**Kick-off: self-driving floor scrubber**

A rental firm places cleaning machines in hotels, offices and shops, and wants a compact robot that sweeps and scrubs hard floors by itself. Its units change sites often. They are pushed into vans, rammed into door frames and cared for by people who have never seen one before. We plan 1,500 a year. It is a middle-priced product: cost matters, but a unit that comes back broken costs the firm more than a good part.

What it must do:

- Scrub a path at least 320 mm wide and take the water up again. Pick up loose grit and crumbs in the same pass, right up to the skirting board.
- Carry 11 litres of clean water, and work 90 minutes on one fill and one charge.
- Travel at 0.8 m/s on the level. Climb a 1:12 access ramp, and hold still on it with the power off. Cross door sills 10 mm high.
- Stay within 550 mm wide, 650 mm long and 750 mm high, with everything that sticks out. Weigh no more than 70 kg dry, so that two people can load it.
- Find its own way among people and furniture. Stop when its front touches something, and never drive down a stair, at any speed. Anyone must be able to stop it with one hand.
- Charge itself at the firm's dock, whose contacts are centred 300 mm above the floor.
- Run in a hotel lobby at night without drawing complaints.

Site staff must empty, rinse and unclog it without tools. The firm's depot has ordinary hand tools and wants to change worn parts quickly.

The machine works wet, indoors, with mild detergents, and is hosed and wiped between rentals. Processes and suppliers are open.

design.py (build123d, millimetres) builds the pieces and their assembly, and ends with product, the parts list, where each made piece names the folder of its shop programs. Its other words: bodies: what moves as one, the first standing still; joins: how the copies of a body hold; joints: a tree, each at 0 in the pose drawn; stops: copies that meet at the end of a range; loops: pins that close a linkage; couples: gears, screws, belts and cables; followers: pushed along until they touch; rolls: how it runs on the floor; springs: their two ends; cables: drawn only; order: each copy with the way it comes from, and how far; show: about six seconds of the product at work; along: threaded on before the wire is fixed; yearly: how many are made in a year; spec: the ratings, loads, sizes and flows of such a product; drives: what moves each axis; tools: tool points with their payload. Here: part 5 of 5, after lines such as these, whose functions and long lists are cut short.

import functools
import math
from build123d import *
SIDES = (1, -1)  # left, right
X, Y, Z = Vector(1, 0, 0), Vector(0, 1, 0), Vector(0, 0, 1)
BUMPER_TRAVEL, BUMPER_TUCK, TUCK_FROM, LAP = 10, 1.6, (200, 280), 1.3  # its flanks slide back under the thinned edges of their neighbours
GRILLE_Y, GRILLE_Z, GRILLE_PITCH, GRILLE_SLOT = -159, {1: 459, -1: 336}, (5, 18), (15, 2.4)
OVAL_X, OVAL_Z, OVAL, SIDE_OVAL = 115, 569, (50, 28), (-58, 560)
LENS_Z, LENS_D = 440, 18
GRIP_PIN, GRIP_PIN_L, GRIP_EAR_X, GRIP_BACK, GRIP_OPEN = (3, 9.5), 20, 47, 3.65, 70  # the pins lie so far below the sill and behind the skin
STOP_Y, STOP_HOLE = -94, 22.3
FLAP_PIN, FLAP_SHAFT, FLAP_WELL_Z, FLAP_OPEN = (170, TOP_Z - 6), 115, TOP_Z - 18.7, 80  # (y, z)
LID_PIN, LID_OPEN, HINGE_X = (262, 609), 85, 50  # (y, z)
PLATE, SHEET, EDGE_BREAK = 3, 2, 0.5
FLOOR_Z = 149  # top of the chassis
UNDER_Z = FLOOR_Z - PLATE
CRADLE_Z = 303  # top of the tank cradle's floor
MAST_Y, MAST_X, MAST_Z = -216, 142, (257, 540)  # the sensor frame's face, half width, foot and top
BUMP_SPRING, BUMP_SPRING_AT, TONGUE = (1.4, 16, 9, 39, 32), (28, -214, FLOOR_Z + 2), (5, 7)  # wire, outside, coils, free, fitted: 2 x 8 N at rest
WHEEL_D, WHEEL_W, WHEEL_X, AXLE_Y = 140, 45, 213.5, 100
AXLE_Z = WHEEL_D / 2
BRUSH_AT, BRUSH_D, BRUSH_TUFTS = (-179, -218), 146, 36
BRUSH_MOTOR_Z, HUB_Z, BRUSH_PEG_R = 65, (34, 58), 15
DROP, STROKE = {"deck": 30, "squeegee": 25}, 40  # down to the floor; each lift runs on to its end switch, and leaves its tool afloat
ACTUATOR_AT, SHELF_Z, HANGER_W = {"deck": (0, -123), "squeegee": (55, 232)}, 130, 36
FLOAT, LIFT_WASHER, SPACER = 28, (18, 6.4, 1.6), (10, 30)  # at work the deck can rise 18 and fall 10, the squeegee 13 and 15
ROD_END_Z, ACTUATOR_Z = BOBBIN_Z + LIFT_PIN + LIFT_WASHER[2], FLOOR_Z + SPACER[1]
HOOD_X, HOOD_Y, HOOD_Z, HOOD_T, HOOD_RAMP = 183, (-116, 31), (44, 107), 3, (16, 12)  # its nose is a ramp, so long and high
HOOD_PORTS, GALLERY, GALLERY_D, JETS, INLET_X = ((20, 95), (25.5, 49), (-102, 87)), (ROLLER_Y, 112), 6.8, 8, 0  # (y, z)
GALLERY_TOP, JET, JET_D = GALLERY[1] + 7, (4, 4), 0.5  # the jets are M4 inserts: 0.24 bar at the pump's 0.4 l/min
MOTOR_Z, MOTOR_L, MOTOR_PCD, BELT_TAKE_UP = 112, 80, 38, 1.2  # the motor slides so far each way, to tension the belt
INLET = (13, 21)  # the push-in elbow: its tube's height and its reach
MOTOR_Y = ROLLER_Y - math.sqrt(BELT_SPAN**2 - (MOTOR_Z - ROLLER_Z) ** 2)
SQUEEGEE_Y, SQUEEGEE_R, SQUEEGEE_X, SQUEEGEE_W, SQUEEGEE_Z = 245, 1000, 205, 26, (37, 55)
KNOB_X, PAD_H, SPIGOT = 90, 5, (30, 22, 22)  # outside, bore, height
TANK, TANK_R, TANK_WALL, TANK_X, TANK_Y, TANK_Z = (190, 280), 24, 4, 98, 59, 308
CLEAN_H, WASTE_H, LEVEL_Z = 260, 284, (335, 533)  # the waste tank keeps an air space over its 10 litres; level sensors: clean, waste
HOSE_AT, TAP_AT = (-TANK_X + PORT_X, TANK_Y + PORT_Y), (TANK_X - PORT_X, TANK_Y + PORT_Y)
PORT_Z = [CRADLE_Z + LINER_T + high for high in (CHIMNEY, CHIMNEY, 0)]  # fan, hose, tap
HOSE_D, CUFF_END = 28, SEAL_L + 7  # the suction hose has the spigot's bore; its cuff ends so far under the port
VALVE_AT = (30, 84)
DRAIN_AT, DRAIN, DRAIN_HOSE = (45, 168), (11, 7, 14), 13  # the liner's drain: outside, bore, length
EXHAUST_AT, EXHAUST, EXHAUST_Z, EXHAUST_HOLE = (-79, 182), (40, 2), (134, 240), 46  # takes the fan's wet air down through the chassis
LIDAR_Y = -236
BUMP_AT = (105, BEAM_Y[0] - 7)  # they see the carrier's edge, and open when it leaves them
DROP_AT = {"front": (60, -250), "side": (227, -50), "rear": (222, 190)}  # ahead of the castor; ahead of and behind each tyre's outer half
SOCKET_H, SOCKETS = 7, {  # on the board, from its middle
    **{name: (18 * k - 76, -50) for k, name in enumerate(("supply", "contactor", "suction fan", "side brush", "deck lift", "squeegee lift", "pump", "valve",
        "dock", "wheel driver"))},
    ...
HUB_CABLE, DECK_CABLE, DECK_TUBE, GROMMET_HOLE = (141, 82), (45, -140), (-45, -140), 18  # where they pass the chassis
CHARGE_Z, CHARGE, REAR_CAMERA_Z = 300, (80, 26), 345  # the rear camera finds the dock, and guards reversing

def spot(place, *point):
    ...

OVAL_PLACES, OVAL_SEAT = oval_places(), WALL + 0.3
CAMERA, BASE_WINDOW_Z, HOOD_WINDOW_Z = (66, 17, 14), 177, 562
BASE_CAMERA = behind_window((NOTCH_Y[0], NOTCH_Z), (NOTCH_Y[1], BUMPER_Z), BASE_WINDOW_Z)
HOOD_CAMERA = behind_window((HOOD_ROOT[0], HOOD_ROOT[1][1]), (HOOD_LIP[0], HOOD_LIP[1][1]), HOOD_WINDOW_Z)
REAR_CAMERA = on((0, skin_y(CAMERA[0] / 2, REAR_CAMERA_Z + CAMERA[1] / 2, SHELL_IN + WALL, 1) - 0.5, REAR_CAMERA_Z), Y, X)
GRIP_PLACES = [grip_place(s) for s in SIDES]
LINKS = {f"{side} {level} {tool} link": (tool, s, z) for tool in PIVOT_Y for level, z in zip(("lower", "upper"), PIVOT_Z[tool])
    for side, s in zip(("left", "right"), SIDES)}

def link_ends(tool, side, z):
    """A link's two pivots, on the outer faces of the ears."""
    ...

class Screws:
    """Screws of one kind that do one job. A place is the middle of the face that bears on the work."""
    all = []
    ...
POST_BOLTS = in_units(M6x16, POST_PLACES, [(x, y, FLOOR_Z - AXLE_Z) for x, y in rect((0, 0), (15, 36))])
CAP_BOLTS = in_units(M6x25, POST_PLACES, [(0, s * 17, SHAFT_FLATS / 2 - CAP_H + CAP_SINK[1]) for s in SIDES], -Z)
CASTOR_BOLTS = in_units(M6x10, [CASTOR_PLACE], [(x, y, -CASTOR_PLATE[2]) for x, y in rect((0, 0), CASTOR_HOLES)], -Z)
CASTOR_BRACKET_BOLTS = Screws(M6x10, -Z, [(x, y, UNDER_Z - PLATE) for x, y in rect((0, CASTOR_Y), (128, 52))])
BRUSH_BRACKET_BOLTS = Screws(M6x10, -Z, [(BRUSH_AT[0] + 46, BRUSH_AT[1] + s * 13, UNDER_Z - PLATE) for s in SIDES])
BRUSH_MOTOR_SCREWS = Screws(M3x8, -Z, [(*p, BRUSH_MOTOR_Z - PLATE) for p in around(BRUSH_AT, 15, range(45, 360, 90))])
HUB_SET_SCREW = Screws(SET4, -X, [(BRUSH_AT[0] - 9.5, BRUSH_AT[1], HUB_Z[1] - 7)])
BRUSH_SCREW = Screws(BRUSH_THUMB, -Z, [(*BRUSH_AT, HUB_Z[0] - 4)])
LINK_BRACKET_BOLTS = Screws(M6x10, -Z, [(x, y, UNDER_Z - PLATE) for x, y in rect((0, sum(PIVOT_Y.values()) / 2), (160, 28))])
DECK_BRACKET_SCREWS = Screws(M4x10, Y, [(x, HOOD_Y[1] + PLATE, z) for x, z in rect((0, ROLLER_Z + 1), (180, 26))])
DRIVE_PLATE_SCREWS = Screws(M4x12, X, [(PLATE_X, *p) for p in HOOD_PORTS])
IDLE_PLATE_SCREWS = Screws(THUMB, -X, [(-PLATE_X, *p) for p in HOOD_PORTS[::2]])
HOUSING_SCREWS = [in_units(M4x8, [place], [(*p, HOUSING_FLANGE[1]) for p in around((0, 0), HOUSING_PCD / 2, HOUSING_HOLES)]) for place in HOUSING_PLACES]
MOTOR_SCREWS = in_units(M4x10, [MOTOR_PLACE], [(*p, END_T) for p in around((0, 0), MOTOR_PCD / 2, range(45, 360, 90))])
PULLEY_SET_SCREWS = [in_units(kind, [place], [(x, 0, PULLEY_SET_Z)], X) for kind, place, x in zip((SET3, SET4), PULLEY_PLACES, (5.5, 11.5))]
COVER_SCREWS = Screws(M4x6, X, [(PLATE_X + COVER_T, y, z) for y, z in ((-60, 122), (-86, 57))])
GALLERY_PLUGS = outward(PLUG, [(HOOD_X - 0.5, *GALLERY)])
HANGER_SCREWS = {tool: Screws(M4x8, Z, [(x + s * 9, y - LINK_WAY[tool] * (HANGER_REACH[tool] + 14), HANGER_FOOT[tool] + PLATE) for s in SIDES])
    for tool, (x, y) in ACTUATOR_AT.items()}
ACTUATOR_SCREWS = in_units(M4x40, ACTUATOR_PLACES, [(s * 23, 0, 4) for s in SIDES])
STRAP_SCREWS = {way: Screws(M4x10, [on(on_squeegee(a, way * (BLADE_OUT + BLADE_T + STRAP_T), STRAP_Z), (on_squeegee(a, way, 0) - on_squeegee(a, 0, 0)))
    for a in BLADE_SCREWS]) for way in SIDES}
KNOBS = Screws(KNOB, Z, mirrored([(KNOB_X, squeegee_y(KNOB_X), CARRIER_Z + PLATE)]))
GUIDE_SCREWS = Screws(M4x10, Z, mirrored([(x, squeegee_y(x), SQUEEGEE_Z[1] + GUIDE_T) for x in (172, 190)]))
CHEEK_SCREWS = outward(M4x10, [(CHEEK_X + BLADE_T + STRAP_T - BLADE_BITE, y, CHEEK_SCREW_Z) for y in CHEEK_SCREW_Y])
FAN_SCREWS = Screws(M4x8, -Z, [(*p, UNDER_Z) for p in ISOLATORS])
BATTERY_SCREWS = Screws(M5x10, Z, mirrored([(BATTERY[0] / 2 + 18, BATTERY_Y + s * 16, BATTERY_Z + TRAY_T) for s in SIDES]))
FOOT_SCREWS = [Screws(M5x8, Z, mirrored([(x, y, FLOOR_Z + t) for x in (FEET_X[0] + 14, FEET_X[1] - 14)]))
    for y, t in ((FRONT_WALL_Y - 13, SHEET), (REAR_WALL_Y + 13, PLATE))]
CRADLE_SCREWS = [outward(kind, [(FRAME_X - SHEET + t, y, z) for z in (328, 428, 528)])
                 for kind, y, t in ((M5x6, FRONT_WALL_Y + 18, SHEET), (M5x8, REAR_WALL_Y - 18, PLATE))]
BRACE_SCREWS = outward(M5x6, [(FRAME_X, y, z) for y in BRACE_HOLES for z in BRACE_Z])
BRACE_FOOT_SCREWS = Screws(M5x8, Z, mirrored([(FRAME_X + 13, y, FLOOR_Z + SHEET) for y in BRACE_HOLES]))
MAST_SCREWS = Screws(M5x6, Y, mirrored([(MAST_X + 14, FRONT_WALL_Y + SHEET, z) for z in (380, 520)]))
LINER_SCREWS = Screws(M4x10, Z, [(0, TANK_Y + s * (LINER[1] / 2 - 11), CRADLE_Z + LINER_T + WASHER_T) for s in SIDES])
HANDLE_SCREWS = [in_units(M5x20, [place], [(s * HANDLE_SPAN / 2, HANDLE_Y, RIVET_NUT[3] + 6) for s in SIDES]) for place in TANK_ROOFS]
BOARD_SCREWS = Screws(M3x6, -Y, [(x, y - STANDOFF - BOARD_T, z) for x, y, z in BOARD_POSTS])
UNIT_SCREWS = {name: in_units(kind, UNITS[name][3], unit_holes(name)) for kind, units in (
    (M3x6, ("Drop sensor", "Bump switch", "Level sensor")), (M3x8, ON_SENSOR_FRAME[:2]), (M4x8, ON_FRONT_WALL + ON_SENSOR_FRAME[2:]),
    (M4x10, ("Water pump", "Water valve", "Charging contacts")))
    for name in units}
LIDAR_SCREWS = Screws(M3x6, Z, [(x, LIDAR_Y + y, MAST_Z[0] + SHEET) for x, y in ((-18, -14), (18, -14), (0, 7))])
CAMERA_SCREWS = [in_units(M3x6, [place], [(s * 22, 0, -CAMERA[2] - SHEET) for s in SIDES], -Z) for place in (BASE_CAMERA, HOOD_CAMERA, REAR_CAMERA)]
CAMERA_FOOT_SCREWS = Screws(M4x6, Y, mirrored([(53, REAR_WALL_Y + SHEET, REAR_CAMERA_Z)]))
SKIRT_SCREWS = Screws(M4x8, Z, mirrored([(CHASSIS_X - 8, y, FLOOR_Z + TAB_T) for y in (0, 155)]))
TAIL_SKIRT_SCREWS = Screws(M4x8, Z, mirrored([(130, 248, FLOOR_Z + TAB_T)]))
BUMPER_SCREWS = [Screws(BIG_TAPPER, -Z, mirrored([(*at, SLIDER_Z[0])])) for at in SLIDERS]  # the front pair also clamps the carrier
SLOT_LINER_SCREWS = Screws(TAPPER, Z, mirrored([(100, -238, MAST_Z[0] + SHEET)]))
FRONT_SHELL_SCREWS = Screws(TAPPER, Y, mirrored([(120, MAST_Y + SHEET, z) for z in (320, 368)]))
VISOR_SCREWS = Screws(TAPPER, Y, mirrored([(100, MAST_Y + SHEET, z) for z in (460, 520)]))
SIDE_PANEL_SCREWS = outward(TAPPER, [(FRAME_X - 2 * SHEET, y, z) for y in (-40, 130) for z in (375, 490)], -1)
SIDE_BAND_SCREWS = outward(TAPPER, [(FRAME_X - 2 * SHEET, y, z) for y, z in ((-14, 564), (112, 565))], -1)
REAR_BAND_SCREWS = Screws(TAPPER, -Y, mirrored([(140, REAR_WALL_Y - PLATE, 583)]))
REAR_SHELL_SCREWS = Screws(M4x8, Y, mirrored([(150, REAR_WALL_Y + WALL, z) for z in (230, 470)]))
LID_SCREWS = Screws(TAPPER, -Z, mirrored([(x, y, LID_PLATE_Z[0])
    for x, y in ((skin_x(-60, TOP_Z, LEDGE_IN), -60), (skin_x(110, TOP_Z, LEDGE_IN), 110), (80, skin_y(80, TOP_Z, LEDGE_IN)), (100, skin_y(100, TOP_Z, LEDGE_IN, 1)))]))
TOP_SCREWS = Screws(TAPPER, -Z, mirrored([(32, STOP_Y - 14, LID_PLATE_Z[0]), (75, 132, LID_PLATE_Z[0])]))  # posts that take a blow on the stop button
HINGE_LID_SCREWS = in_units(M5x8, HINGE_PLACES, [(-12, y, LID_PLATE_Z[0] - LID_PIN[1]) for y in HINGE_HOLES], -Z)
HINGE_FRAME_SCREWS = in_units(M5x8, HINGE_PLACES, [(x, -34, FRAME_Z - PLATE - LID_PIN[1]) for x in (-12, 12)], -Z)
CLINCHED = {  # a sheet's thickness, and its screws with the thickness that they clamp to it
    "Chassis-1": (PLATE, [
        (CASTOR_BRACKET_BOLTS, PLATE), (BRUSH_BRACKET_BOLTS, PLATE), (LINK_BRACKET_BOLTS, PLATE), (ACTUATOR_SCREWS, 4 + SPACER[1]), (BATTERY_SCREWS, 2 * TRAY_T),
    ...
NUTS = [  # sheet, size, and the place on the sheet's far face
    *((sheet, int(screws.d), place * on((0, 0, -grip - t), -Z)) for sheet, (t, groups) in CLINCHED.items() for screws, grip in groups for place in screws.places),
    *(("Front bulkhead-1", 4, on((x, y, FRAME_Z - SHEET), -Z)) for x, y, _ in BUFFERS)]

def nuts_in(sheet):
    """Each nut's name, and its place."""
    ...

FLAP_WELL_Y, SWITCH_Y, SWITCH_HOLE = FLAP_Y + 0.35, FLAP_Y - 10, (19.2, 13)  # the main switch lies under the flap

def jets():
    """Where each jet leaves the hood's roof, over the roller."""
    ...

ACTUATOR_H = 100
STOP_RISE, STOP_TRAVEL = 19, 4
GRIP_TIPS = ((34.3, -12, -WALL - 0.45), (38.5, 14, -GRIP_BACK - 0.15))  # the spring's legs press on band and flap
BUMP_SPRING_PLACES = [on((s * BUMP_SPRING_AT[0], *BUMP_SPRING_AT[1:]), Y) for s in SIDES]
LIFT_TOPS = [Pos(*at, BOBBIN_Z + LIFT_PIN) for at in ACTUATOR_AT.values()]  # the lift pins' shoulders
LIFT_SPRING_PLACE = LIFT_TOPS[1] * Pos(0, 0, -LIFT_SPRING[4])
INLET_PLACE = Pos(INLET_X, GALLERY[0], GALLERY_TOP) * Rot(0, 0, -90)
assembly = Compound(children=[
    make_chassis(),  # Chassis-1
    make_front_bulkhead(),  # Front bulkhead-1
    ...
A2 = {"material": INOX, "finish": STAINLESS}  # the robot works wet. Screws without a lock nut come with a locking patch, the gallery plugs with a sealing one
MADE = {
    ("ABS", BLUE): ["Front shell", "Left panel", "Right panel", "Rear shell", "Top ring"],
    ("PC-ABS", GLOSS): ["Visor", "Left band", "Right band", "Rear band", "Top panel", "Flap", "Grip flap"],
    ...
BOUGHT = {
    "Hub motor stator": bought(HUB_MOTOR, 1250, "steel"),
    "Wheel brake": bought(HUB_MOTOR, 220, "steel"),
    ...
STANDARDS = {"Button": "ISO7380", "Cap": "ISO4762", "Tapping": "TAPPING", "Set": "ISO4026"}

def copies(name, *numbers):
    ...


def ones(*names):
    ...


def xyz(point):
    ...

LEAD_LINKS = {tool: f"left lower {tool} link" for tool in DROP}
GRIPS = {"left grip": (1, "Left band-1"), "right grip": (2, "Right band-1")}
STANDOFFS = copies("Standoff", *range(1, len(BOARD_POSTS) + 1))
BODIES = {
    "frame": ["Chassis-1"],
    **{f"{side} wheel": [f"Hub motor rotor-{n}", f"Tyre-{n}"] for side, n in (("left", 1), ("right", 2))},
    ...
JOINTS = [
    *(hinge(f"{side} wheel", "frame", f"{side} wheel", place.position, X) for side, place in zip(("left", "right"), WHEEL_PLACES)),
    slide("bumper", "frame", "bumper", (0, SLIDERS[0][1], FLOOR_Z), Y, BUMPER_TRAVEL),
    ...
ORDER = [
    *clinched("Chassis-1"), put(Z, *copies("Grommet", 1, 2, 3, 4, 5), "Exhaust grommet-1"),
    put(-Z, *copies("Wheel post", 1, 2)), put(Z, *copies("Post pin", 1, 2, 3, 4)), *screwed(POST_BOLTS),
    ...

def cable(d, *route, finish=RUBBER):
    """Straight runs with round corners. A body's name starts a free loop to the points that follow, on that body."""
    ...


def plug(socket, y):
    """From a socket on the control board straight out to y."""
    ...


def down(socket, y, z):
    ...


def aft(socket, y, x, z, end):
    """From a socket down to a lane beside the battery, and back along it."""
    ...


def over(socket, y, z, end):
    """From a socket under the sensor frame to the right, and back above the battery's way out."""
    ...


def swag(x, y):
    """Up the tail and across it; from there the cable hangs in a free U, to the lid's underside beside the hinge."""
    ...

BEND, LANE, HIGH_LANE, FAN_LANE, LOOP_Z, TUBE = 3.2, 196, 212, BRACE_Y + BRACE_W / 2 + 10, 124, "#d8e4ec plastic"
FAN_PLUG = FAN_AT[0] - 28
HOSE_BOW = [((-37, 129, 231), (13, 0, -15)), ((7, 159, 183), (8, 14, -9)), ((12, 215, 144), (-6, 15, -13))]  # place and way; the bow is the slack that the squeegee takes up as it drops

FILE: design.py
CABLES = [
    *(cable(8, (-177, -49, high), (x, -49, high), (x, -108, low), (-178, -108, low)) for x, high, low in ((-216, 258, 232), (-206, 248, 214))),  # battery, 2 x 16 mm2
    cable(3, *down("battery", -150, 256), (-198, -150, 256), (-198, -70, 260), (-177, -70, 260)),  # its gauge and thermistor
    *(cable(6, (-102, -108, z), (-87, -108, z)) for z in (196, 220)),  # fuse block to contactor, and back
    cable(7, (-154, -108, 243), (-154, -108, 310), (-220, -108, 310), (-220, 205, 310), (-195, 232, CHARGE_Z), (-CHARGE[0] / 2, 232, CHARGE_Z)),  # charging contacts
    cable(3, *aft("dock", -155, HIGH_LANE, 226, 200), (190, 226, 270), (80, 226, CHARGE_Z), (CHARGE[0] / 2, 226, CHARGE_Z)),  # their relay and sense lead
    cable(7, (-112, -108, 243), (-112, -108, 288), (90, -108, 288), (90, -108, 247)),  # wheel driver
    cable(5, (-126, -110, 243), (-126, -110, 438), (64, -110, 438), (64, -110, 462)),  # roller driver
    cable(5, (-168, -108, 243), (-168, -108, 300), (-220, -108, 300), (-220, FAN_LANE, 300), (-220, FAN_LANE, 196), (FAN_PLUG, FAN_LANE, 196)),  # suction fan
    cable(6, *plug("supply", -144), (-120, -144, 232), (-120, -122, 232)),
    cable(3, *down("contactor", -130, 234)),
    *(cable(6, (s * 157, AXLE_Y, AXLE_Z), (s * 136, AXLE_Y, AXLE_Z), (s * HUB_CABLE[0], HUB_CABLE[1], 130), (s * HUB_CABLE[0], HUB_CABLE[1], z), *across,
        (LANE, y, z), (LANE, -108, z), (168, -108, z)) for s, y, z, across in ((1, HUB_CABLE[1], 170, []), (-1, 74, 208, [(-90, 74, 208)]))),  # hub motors and brakes
    cable(6, (100, -110, 462), (100, -110, 445), (112, -136, 415), (112, -136, 300), (*DECK_CABLE, 230), (*DECK_CABLE, LOOP_Z), (32, -55, LOOP_Z), "deck",
        (112, -55, MOTOR_Z), (70, MOTOR_Y, MOTOR_Z), (HOOD_X - MOTOR_L, MOTOR_Y, MOTOR_Z)),  # roller motor; a free loop lies over the hood
    cable(3, *plug("wheel driver", -126), (SOCKETS["wheel driver"][0], -126, 290), (104, -118, 262), (104, -118, 247)),
    cable(3, *plug("roller driver", -126), (78, -126, 434), (78, -112, 448), (78, -112, 462)),
    cable(5, *plug("computer", -129), (SOCKETS["computer"][0], -129, 455)),
    cable(3, *over("suction fan", -154, 320, FAN_LANE), (-HIGH_LANE, FAN_LANE, 212), (FAN_PLUG, FAN_LANE, 212)),
    cable(4, *down("side brush", -160, 180), (-140, -172, 180), (*BRUSH_AT, 180), (*BRUSH_AT, BRUSH_MOTOR_Z + 97)),
    cable(3, *plug("deck lift", -130), (SOCKETS["deck lift"][0], -130, ACTUATOR_Z + ACTUATOR_H)),
    cable(3, *aft("squeegee lift", -158, HIGH_LANE, 245, 224), (73, 224, 245)),
    cable(3, *aft("pump", -146, LANE, 232, 194), (100, 194, 232), (100, 176, 214), (100, 176, 194)),
    cable(3, *aft("valve", -152, LANE, 237, 72), (-5, 72, 237), (-5, VALVE_AT[1], 215), (-5, VALVE_AT[1], 180), (15, VALVE_AT[1], 180)),
    *(cable(3, *down(f"{name} {end} drop", y, 162), *((s * u, v, 162) for u, v in (*by, DROP_AT[end])), (s * DROP_AT[end][0], DROP_AT[end][1], FLOOR_Z + 2))
        for s, name in zip(SIDES, ("left", "right")) for end, y, by in (("front", -166, ()), ("side", -176, ((LANE, -130), (LANE, -85))))),
    *(cable(3, *down(f"{name} bump", -172, 156.5), (s * 130, -172, 156.5), *((s * x, BUMP_AT[1], 156.5) for x in (130, BUMP_AT[0] + 10)))
        for s, name in zip(SIDES, ("left", "right"))),
    cable(3, *aft("left rear drop", -160, LANE, 242, 165), (*DROP_AT["rear"], 215), (*DROP_AT["rear"], FLOOR_Z + 2)),
    cable(3, *over("right rear drop", -160, 324, 170), (-HIGH_LANE, 170, 215), *((-DROP_AT["rear"][0], DROP_AT["rear"][1], z) for z in (185, FLOOR_Z + 2))),
    cable(3, *aft("clean level", -142, LANE, 249, 218), (TANK_X, 218, 249), (TANK_X, 218, 322)),
    cable(3, *down("waste level", -142, 250), (-LANE, -142, 250), (-LANE, -142, 440), (-HIGH_LANE, -112, 440), (-HIGH_LANE, 218, 440), (-TANK_X, 218, 440),
        (-TANK_X, 218, LEVEL_Z[1] - 13)),
    *(cable(3, *plug(name, -150), (SOCKETS[name][0], -150, OVAL_Z - 3), spot(place, 0, 0, -24), spot(place, 0, 0, -OVAL_SEAT - 5))
        for name, place in zip(("left ultrasonic", "right ultrasonic"), OVAL_PLACES)),
    cable(3, *plug("side ultrasonic", -144), (SOCKETS["side ultrasonic"][0], -144, SIDE_OVAL[1]), (-200, -144, SIDE_OVAL[1]), (-211, -100, SIDE_OVAL[1]),
        (-213, SIDE_OVAL[0] - 27, SIDE_OVAL[1])),
    cable(3, *plug("cooling fan", GRILLE_Y), (-115, GRILLE_Y, 380), (-115, GRILLE_Y, GRILLE_Z[-1]), (-MAST_X, GRILLE_Y, GRILLE_Z[-1])),
    cable(4, (-30, -134, 480), (-30, -192, 480), (0, -192, 302), (0, LIDAR_Y - 5, 302), (0, LIDAR_Y - 5, MAST_Z[0])),  # lidar
    cable(3, (-14, -134, 470), (-14, -180, 470), (0, -200, LENS_Z), (0, MAST_Y, LENS_Z)),  # face camera
    cable(3, (-46, -134, 490), (-46, -168, 490), (-46, -168, 205), "bumper", (-46, -210, 172), spot(BASE_CAMERA, -46, 0, -7), spot(BASE_CAMERA, -CAMERA[0] / 2, 0, -7)),
    cable(3, (-45, -126, 555), (-45, -126, 568), spot(HOOD_CAMERA, -45, 0, -7), spot(HOOD_CAMERA, -CAMERA[0] / 2, 0, -7)),
    cable(3, (-6, -134, 490), (-6, -188, 490), (50, -188, 250), (188, -188, 250), (188, -120, 266), (188, 240, 266), (135, 246, 266), (135, 250, REAR_CAMERA_Z),
        spot(REAR_CAMERA, 60, 0, -7), spot(REAR_CAMERA, CAMERA[0] / 2, 0, -7)),
    cable(3, (2, -134, 520), (2, GRILLE_Y, 520), (120, GRILLE_Y, GRILLE_Z[1]), (MAST_X, GRILLE_Y, GRILLE_Z[1])),  # loudspeaker
    cable(5, (2, -134, 500), (2, -183, 500), (40, -183, 257), (LANE, -183, 257), (LANE, 231, 257), (121, 231, 257), *swag(121, 231), (121, 136, 638),
        (121, 113, 638)),  # display
    cable(5, *aft("lid", -166, HIGH_LANE, 253, 200), (185, 237, 253), (114, 237, 253), *swag(114, 237), (114, SWITCH_Y, 621), (9.4, SWITCH_Y, 621)),  # main switch and stop loop
    cable(4, "lid", (-9.4, SWITCH_Y, 621), (-40, SWITCH_Y, 621), (-40, STOP_Y, 621), (-9, STOP_Y, 621)),  # on to the stop button
    cable(6, (*TAP_AT, 239.5), (*TAP_AT, 188), (143, 120, 188), (143, 154, 188), finish=TUBE),  # strainer to pump
    cable(6, (143, 176, 199), (143, 176, 226), (*VALVE_AT, 226), (*VALVE_AT, 195), finish=TUBE),  # pump to valve
    cable(6, (45, 92, 182), (LANE, 92, 182), (LANE, -150, 182), (DECK_TUBE[0], -150, 182), (*DECK_TUBE, 155), (*DECK_TUBE, LOOP_Z), (-110, -110, LOOP_Z), (-110, -80, LOOP_Z),
        "deck", *(spot(INLET_PLACE, 0, -INLET[1] - k, INLET[0]) for k in (19, 0)), finish=TUBE),  # valve to spray bar; a free loop lies over the hood
    cable(DRAIN_HOSE, (*DRAIN_AT, CRADLE_Z - DRAIN[2]), (*DRAIN_AT, UNDER_Z - 12), finish=TUBE),  # the liner drips ahead of the squeegee
    {"d": HOSE_D, "finish": "dark grey plastic", "through": [  # suction hose: corrugated, with a rubber cuff at each end, drawn plain
        ["frame", [*HOSE_AT, PORT_Z[1] - CUFF_END], xyz(-Z)], *(["frame", xyz(at), xyz(Vector(way).normalized())] for at, way in HOSE_BOW),
        ["squeegee", [0, SQUEEGEE_Y, SQUEEGEE_Z[1] + SPIGOT[2]], xyz(-Z)]]},
]

product = {
    "name": "Commercial floor scrubbing robot",
    "yearly": 1500,
    "pieces": {
        **{name: {"folder": name.lower().replace(" ", "_"), "material": material, "finish": finish} for (material, finish), made in MADE.items() for name in made},
        **{s.kind: {"bought": f"{STANDARDS[s.kind.split()[0]]} {s.kind.split()[-1]}", **A2} for s in Screws.all if s.kind not in BOUGHT},
        **BOUGHT,
    },
    "bodies": BODIES,
    "joins": [
        *([f"Link bush-{n}", f"Link-{(n + 1) // 2}", "press"] for n in range(1, 2 * len(LINKS) + 1)),
        *([f"Bearing outer ring-{n}", f"Bearing housing-{(n + 1) // 2}", "press"] for n in (1, 2, 3, 4)),
        *([f"Bearing inner ring-{n}", "Drive spindle-1" if n < 3 else "Idle spindle-1", "press"] for n in (1, 2, 3, 4)),
        *([f"Hatch magnet-{n}", "Left hatch-1" if n < 3 else "Right hatch-1", "glue"] for n in (1, 2, 3, 4)),
        *([f"Hatch magnet-{n}", "Chassis-1", "magnet"] for n in (1, 2, 3, 4)),
        *([f"Ultrasonic sensor-{n}", "Visor-1" if n < 3 else "Right band-1", "glue"] for n in (1, 2, 3)),
        ["Top panel-1", "Top ring-1", "glue"], ["Display-1", "Top panel-1", "glue"], ["Main switch-1", "Top panel-1", "snap"],
        ["Flap pin-1", "Top panel-1", "press"], ["Debris tray-1", "Roller hood-1", "snap"],
        *([f"Grip pin-{2 * n - k}", band, "press"] for n, band in GRIPS.values() for k in (0, 1)),
        *([f"Post pin-{n}", f"Wheel post-{(n + 1) // 2}", "press"] for n in (1, 2, 3, 4)),
        *([f"Rivet nut-{n}", "Clean tank-1" if n < 3 else "Waste tank-1", "crimp"] for n in (1, 2, 3, 4)),
        *([nut, sheet, "press"] for sheet in dict.fromkeys(nut[0] for nut in NUTS) for nut in nuts_in(sheet)),
        *([post, "Front bulkhead-1", "press"] for post in STANDOFFS),
        *([f"Battery pad-{n}", f"Battery clamp-{n}", "glue"] for n in (1, 2)),
        *([f"Port seal-{n}", "Tank liner-1", "glue"] for n in (1, 2, 3)),
        *([f"Ear clamp-{n}", f"Port seal-{n + 1}", "clamp"] for n in (1, 2)),
        ["Hose cuff-1", "Port seal-2", "press"], ["Strainer-1", "Port seal-3", "press"], ["Sieve-1", "Strainer-1", "rests"],
        *([jet, "Roller hood-1", "glue"] for jet in copies("Spray jet", *range(1, JETS + 1))),  # thread sealant
        ["Exhaust pipe-1", "Suction fan-1", "glue"], ["Silencer-1", "Exhaust pipe-1", "press"],
        ["Clean tank-1", "Tank liner-1", "rests"], ["Waste tank-1", "Tank liner-1", "rests"],
        ["Tank cap-1", "Clean tank-1", "press"], ["Tank cap-2", "Waste tank-1", "press"], ["Spout cap-1", "Waste tank-1", "press"],
        ["Tank valve-1", "Clean tank-1", "weld"],
        *([f"Standpipe-{n}", "Waste tank-1", "weld"] for n in (1, 2)),
        ["Float valve-1", "Standpipe-1", "press"], ["Inlet elbow-1", "Standpipe-2", "press"],
    ],
    "joints": JOINTS,
    "stops": [
        {"joint": "lid", "at": 0, "between": ones("Lid plate", "Lid buffer")},
        {"joint": "lid", "at": LID_OPEN, "between": ones("Hinge moving leaf", "Hinge fixed leaf")},
        *({"joint": "flap", "at": at, "between": ones("Flap", "Top panel")} for at in (0, FLAP_OPEN)),
        *({"joint": f"{tool} float", "at": at, "between": [f"Lift bobbin-{i + 1}", f"{end}-{i + 1}"]} for i, tool in enumerate(DROP)
            for at, end in ((0, "Lift pin"), (FLOAT, "Lift washer"))),
        *({"joint": "bumper", "at": at, "between": ones("Bumper slider", "Chassis")} for at in (0, BUMPER_TRAVEL)),
        *({"joint": name, "at": at, "between": [f"Grip flap-{n}", end]} for name, (n, band) in GRIPS.items() for at, end in ((0, band), (GRIP_OPEN, "Tank cradle-1"))),
        {"joint": "stop button", "at": STOP_TRAVEL, "between": ones("Stop button head", "Stop button body")},
    ],
    "loops": [
        *({"between": [name, link[0]], "at": xyz(link_ends(*link)[1]), "axis": xyz(X)} for name, link in LINKS.items() if name not in LEAD_LINKS.values()),
        *({"between": [tool, f"{tool} bobbin"], "type": "slot", "at": [*at, SHELF_Z + PLATE / 2], "axis": xyz(X), "along": xyz(Y)} for tool, at in ACTUATOR_AT.items()),
    ],
    "followers": [{"joint": f"{tool} float", "between": [f"Lift bobbin-{i + 1}", f"Lift pin-{i + 1}"], "toward": -1} for i, tool in enumerate(DROP)],
    "springs": [
        *({"copy": f"Bumper spring-{n}", "from": ["bumper", xyz(place.position)], "to": ["frame", xyz(spot(place, 0, 0, BUMP_SPRING[4]))]}
            for n, place in enumerate(BUMP_SPRING_PLACES, 1)),
        {"copy": "Squeegee spring-1", "from": ["squeegee bobbin", xyz(LIFT_SPRING_PLACE.position)], "to": ["squeegee rod", xyz(LIFT_TOPS[1].position)]},
        *({"copy": f"Grip spring-{n}", "from": ["frame", xyz(spot(place, *GRIP_TIPS[0]))], "to": [name, xyz(spot(place, *GRIP_TIPS[1]))]}
            for (name, (n, _)), place in zip(GRIPS.items(), GRIP_PLACES)),
    ],
    "couples": [{"follows": "roller motor", "drive": "roller", "between": ones("Motor pulley", "Roller pulley"), "belt": "Belt-1"}],
    "rolls": {"along": xyz(-Y), "wheels": [["left wheel", "Tyre-1"], ["right wheel", "Tyre-2"], ["castor wheel", "Castor wheel-1"]]},
    "drives": [
        *({"joint": f"{side} wheel", "by": [f"Hub motor stator-{n}", f"Hub motor rotor-{n}"], "rated": 5, "peak": 13, "speed": 660, "brake": True}
            for side, n in (("left", 1), ("right", 2))),
        {"joint": "side brush", "by": ones("Brush motor", "Brush motor shaft"), "rated": 0.7, "peak": 2, "speed": 1200},
        {"joint": "roller", "by": ones("Roller motor", "Roller motor shaft"), "rated": 1.15, "peak": 3, "speed": 6000},
        *({"joint": f"{tool} lift", "by": [f"Lift actuator-{i + 1}", f"Lift actuator rod-{i + 1}"], "rated": 200, "peak": 300, "speed": 10, "brake": True}  # its screw locks itself
            for i, tool in enumerate(DROP)),
    ],
    "tools": [{"on": "Clean tank-1", "at": [TANK_X, TANK_Y, TANK_Z + CLEAN_H / 2], "payload_kg": 11}],
    # Rails: battery 25.6 V 40 Ah, 67 A peak, by its 80 A fuse and 2 x 16 mm2 to the 100 A fuse block. Its live bus feeds the charging contacts
    #   (29.2 V 15 A, fuse 20 A) and, by a 7.5 A fuse and the main switch, the control board's 12 V 4 A (computer, display, lidar, cooling fan),
    #   5 V 1 A (sensors) and 3.3 V. Its switched bus, behind the 80 A contactor, is fused for the wheel driver (30 A), roller driver (15 A),
    #   suction fan (15 A) and the board's drivers (5 A).
    # Stop: both contacts of the button lie in series with the contactor's coil; the board must switch the coil on again. The computer stays on.
    #   Without the switched bus the wheel brakes fall in.
    # Hub motors, their encoders and brakes: wheel driver, one cable each through the hollow shaft. Roller motor and Hall sensors: roller driver.
    # Side brush (with a shunt that shows a stall), pump (pulsed, to dose 0.1 l/min), valve, contactor coil, docking relay: the board's low-side
    #   switches. Lifts: its two bridges. Suction fan speed: its PWM output.
    # The docking relay's coil is fed by the dock, which closes it for a moment on contact: that starts the board when the battery has cut out.
    # Drop, bump, level and ultrasonic sensors, and the dock's voltage: the board's inputs. Drivers, battery gauge and computer: CAN.
    # Lidar, cameras, display, loudspeaker: computer.
    "cables": CABLES,
    "order": ORDER,
    "show": [
        {"move": {"deck lift": DROP["deck"], "squeegee lift": DROP["squeegee"], "side brush": 360}, "seconds": 1.5},
        {"move": {"roll": 600, "side brush": 2160, "roller": 2880}, "seconds": 3, "steady": True},
        {"move": {"deck lift": 0, "squeegee lift": 0}, "seconds": 1},
        {"move": {"lid": LID_OPEN}, "seconds": 1.2},
    ],
    "spec": {
        "grams": 60000,
        "volts": 25.6,
        "flows": [
            {"of": "air", "bar": 0.06, "in": [*HOSE_AT, PORT_Z[1] - CUFF_END + 4], "out": [*EXHAUST_AT, EXHAUST_Z[0] + 5], "bore": 8},
            {"of": "water", "bar": 1, "in": xyz(spot(INLET_PLACE, 0, 2 - INLET[1], INLET[0])), "out": xyz(jets()[0] + Z), "bore": JET_D},
        ],
    },
}
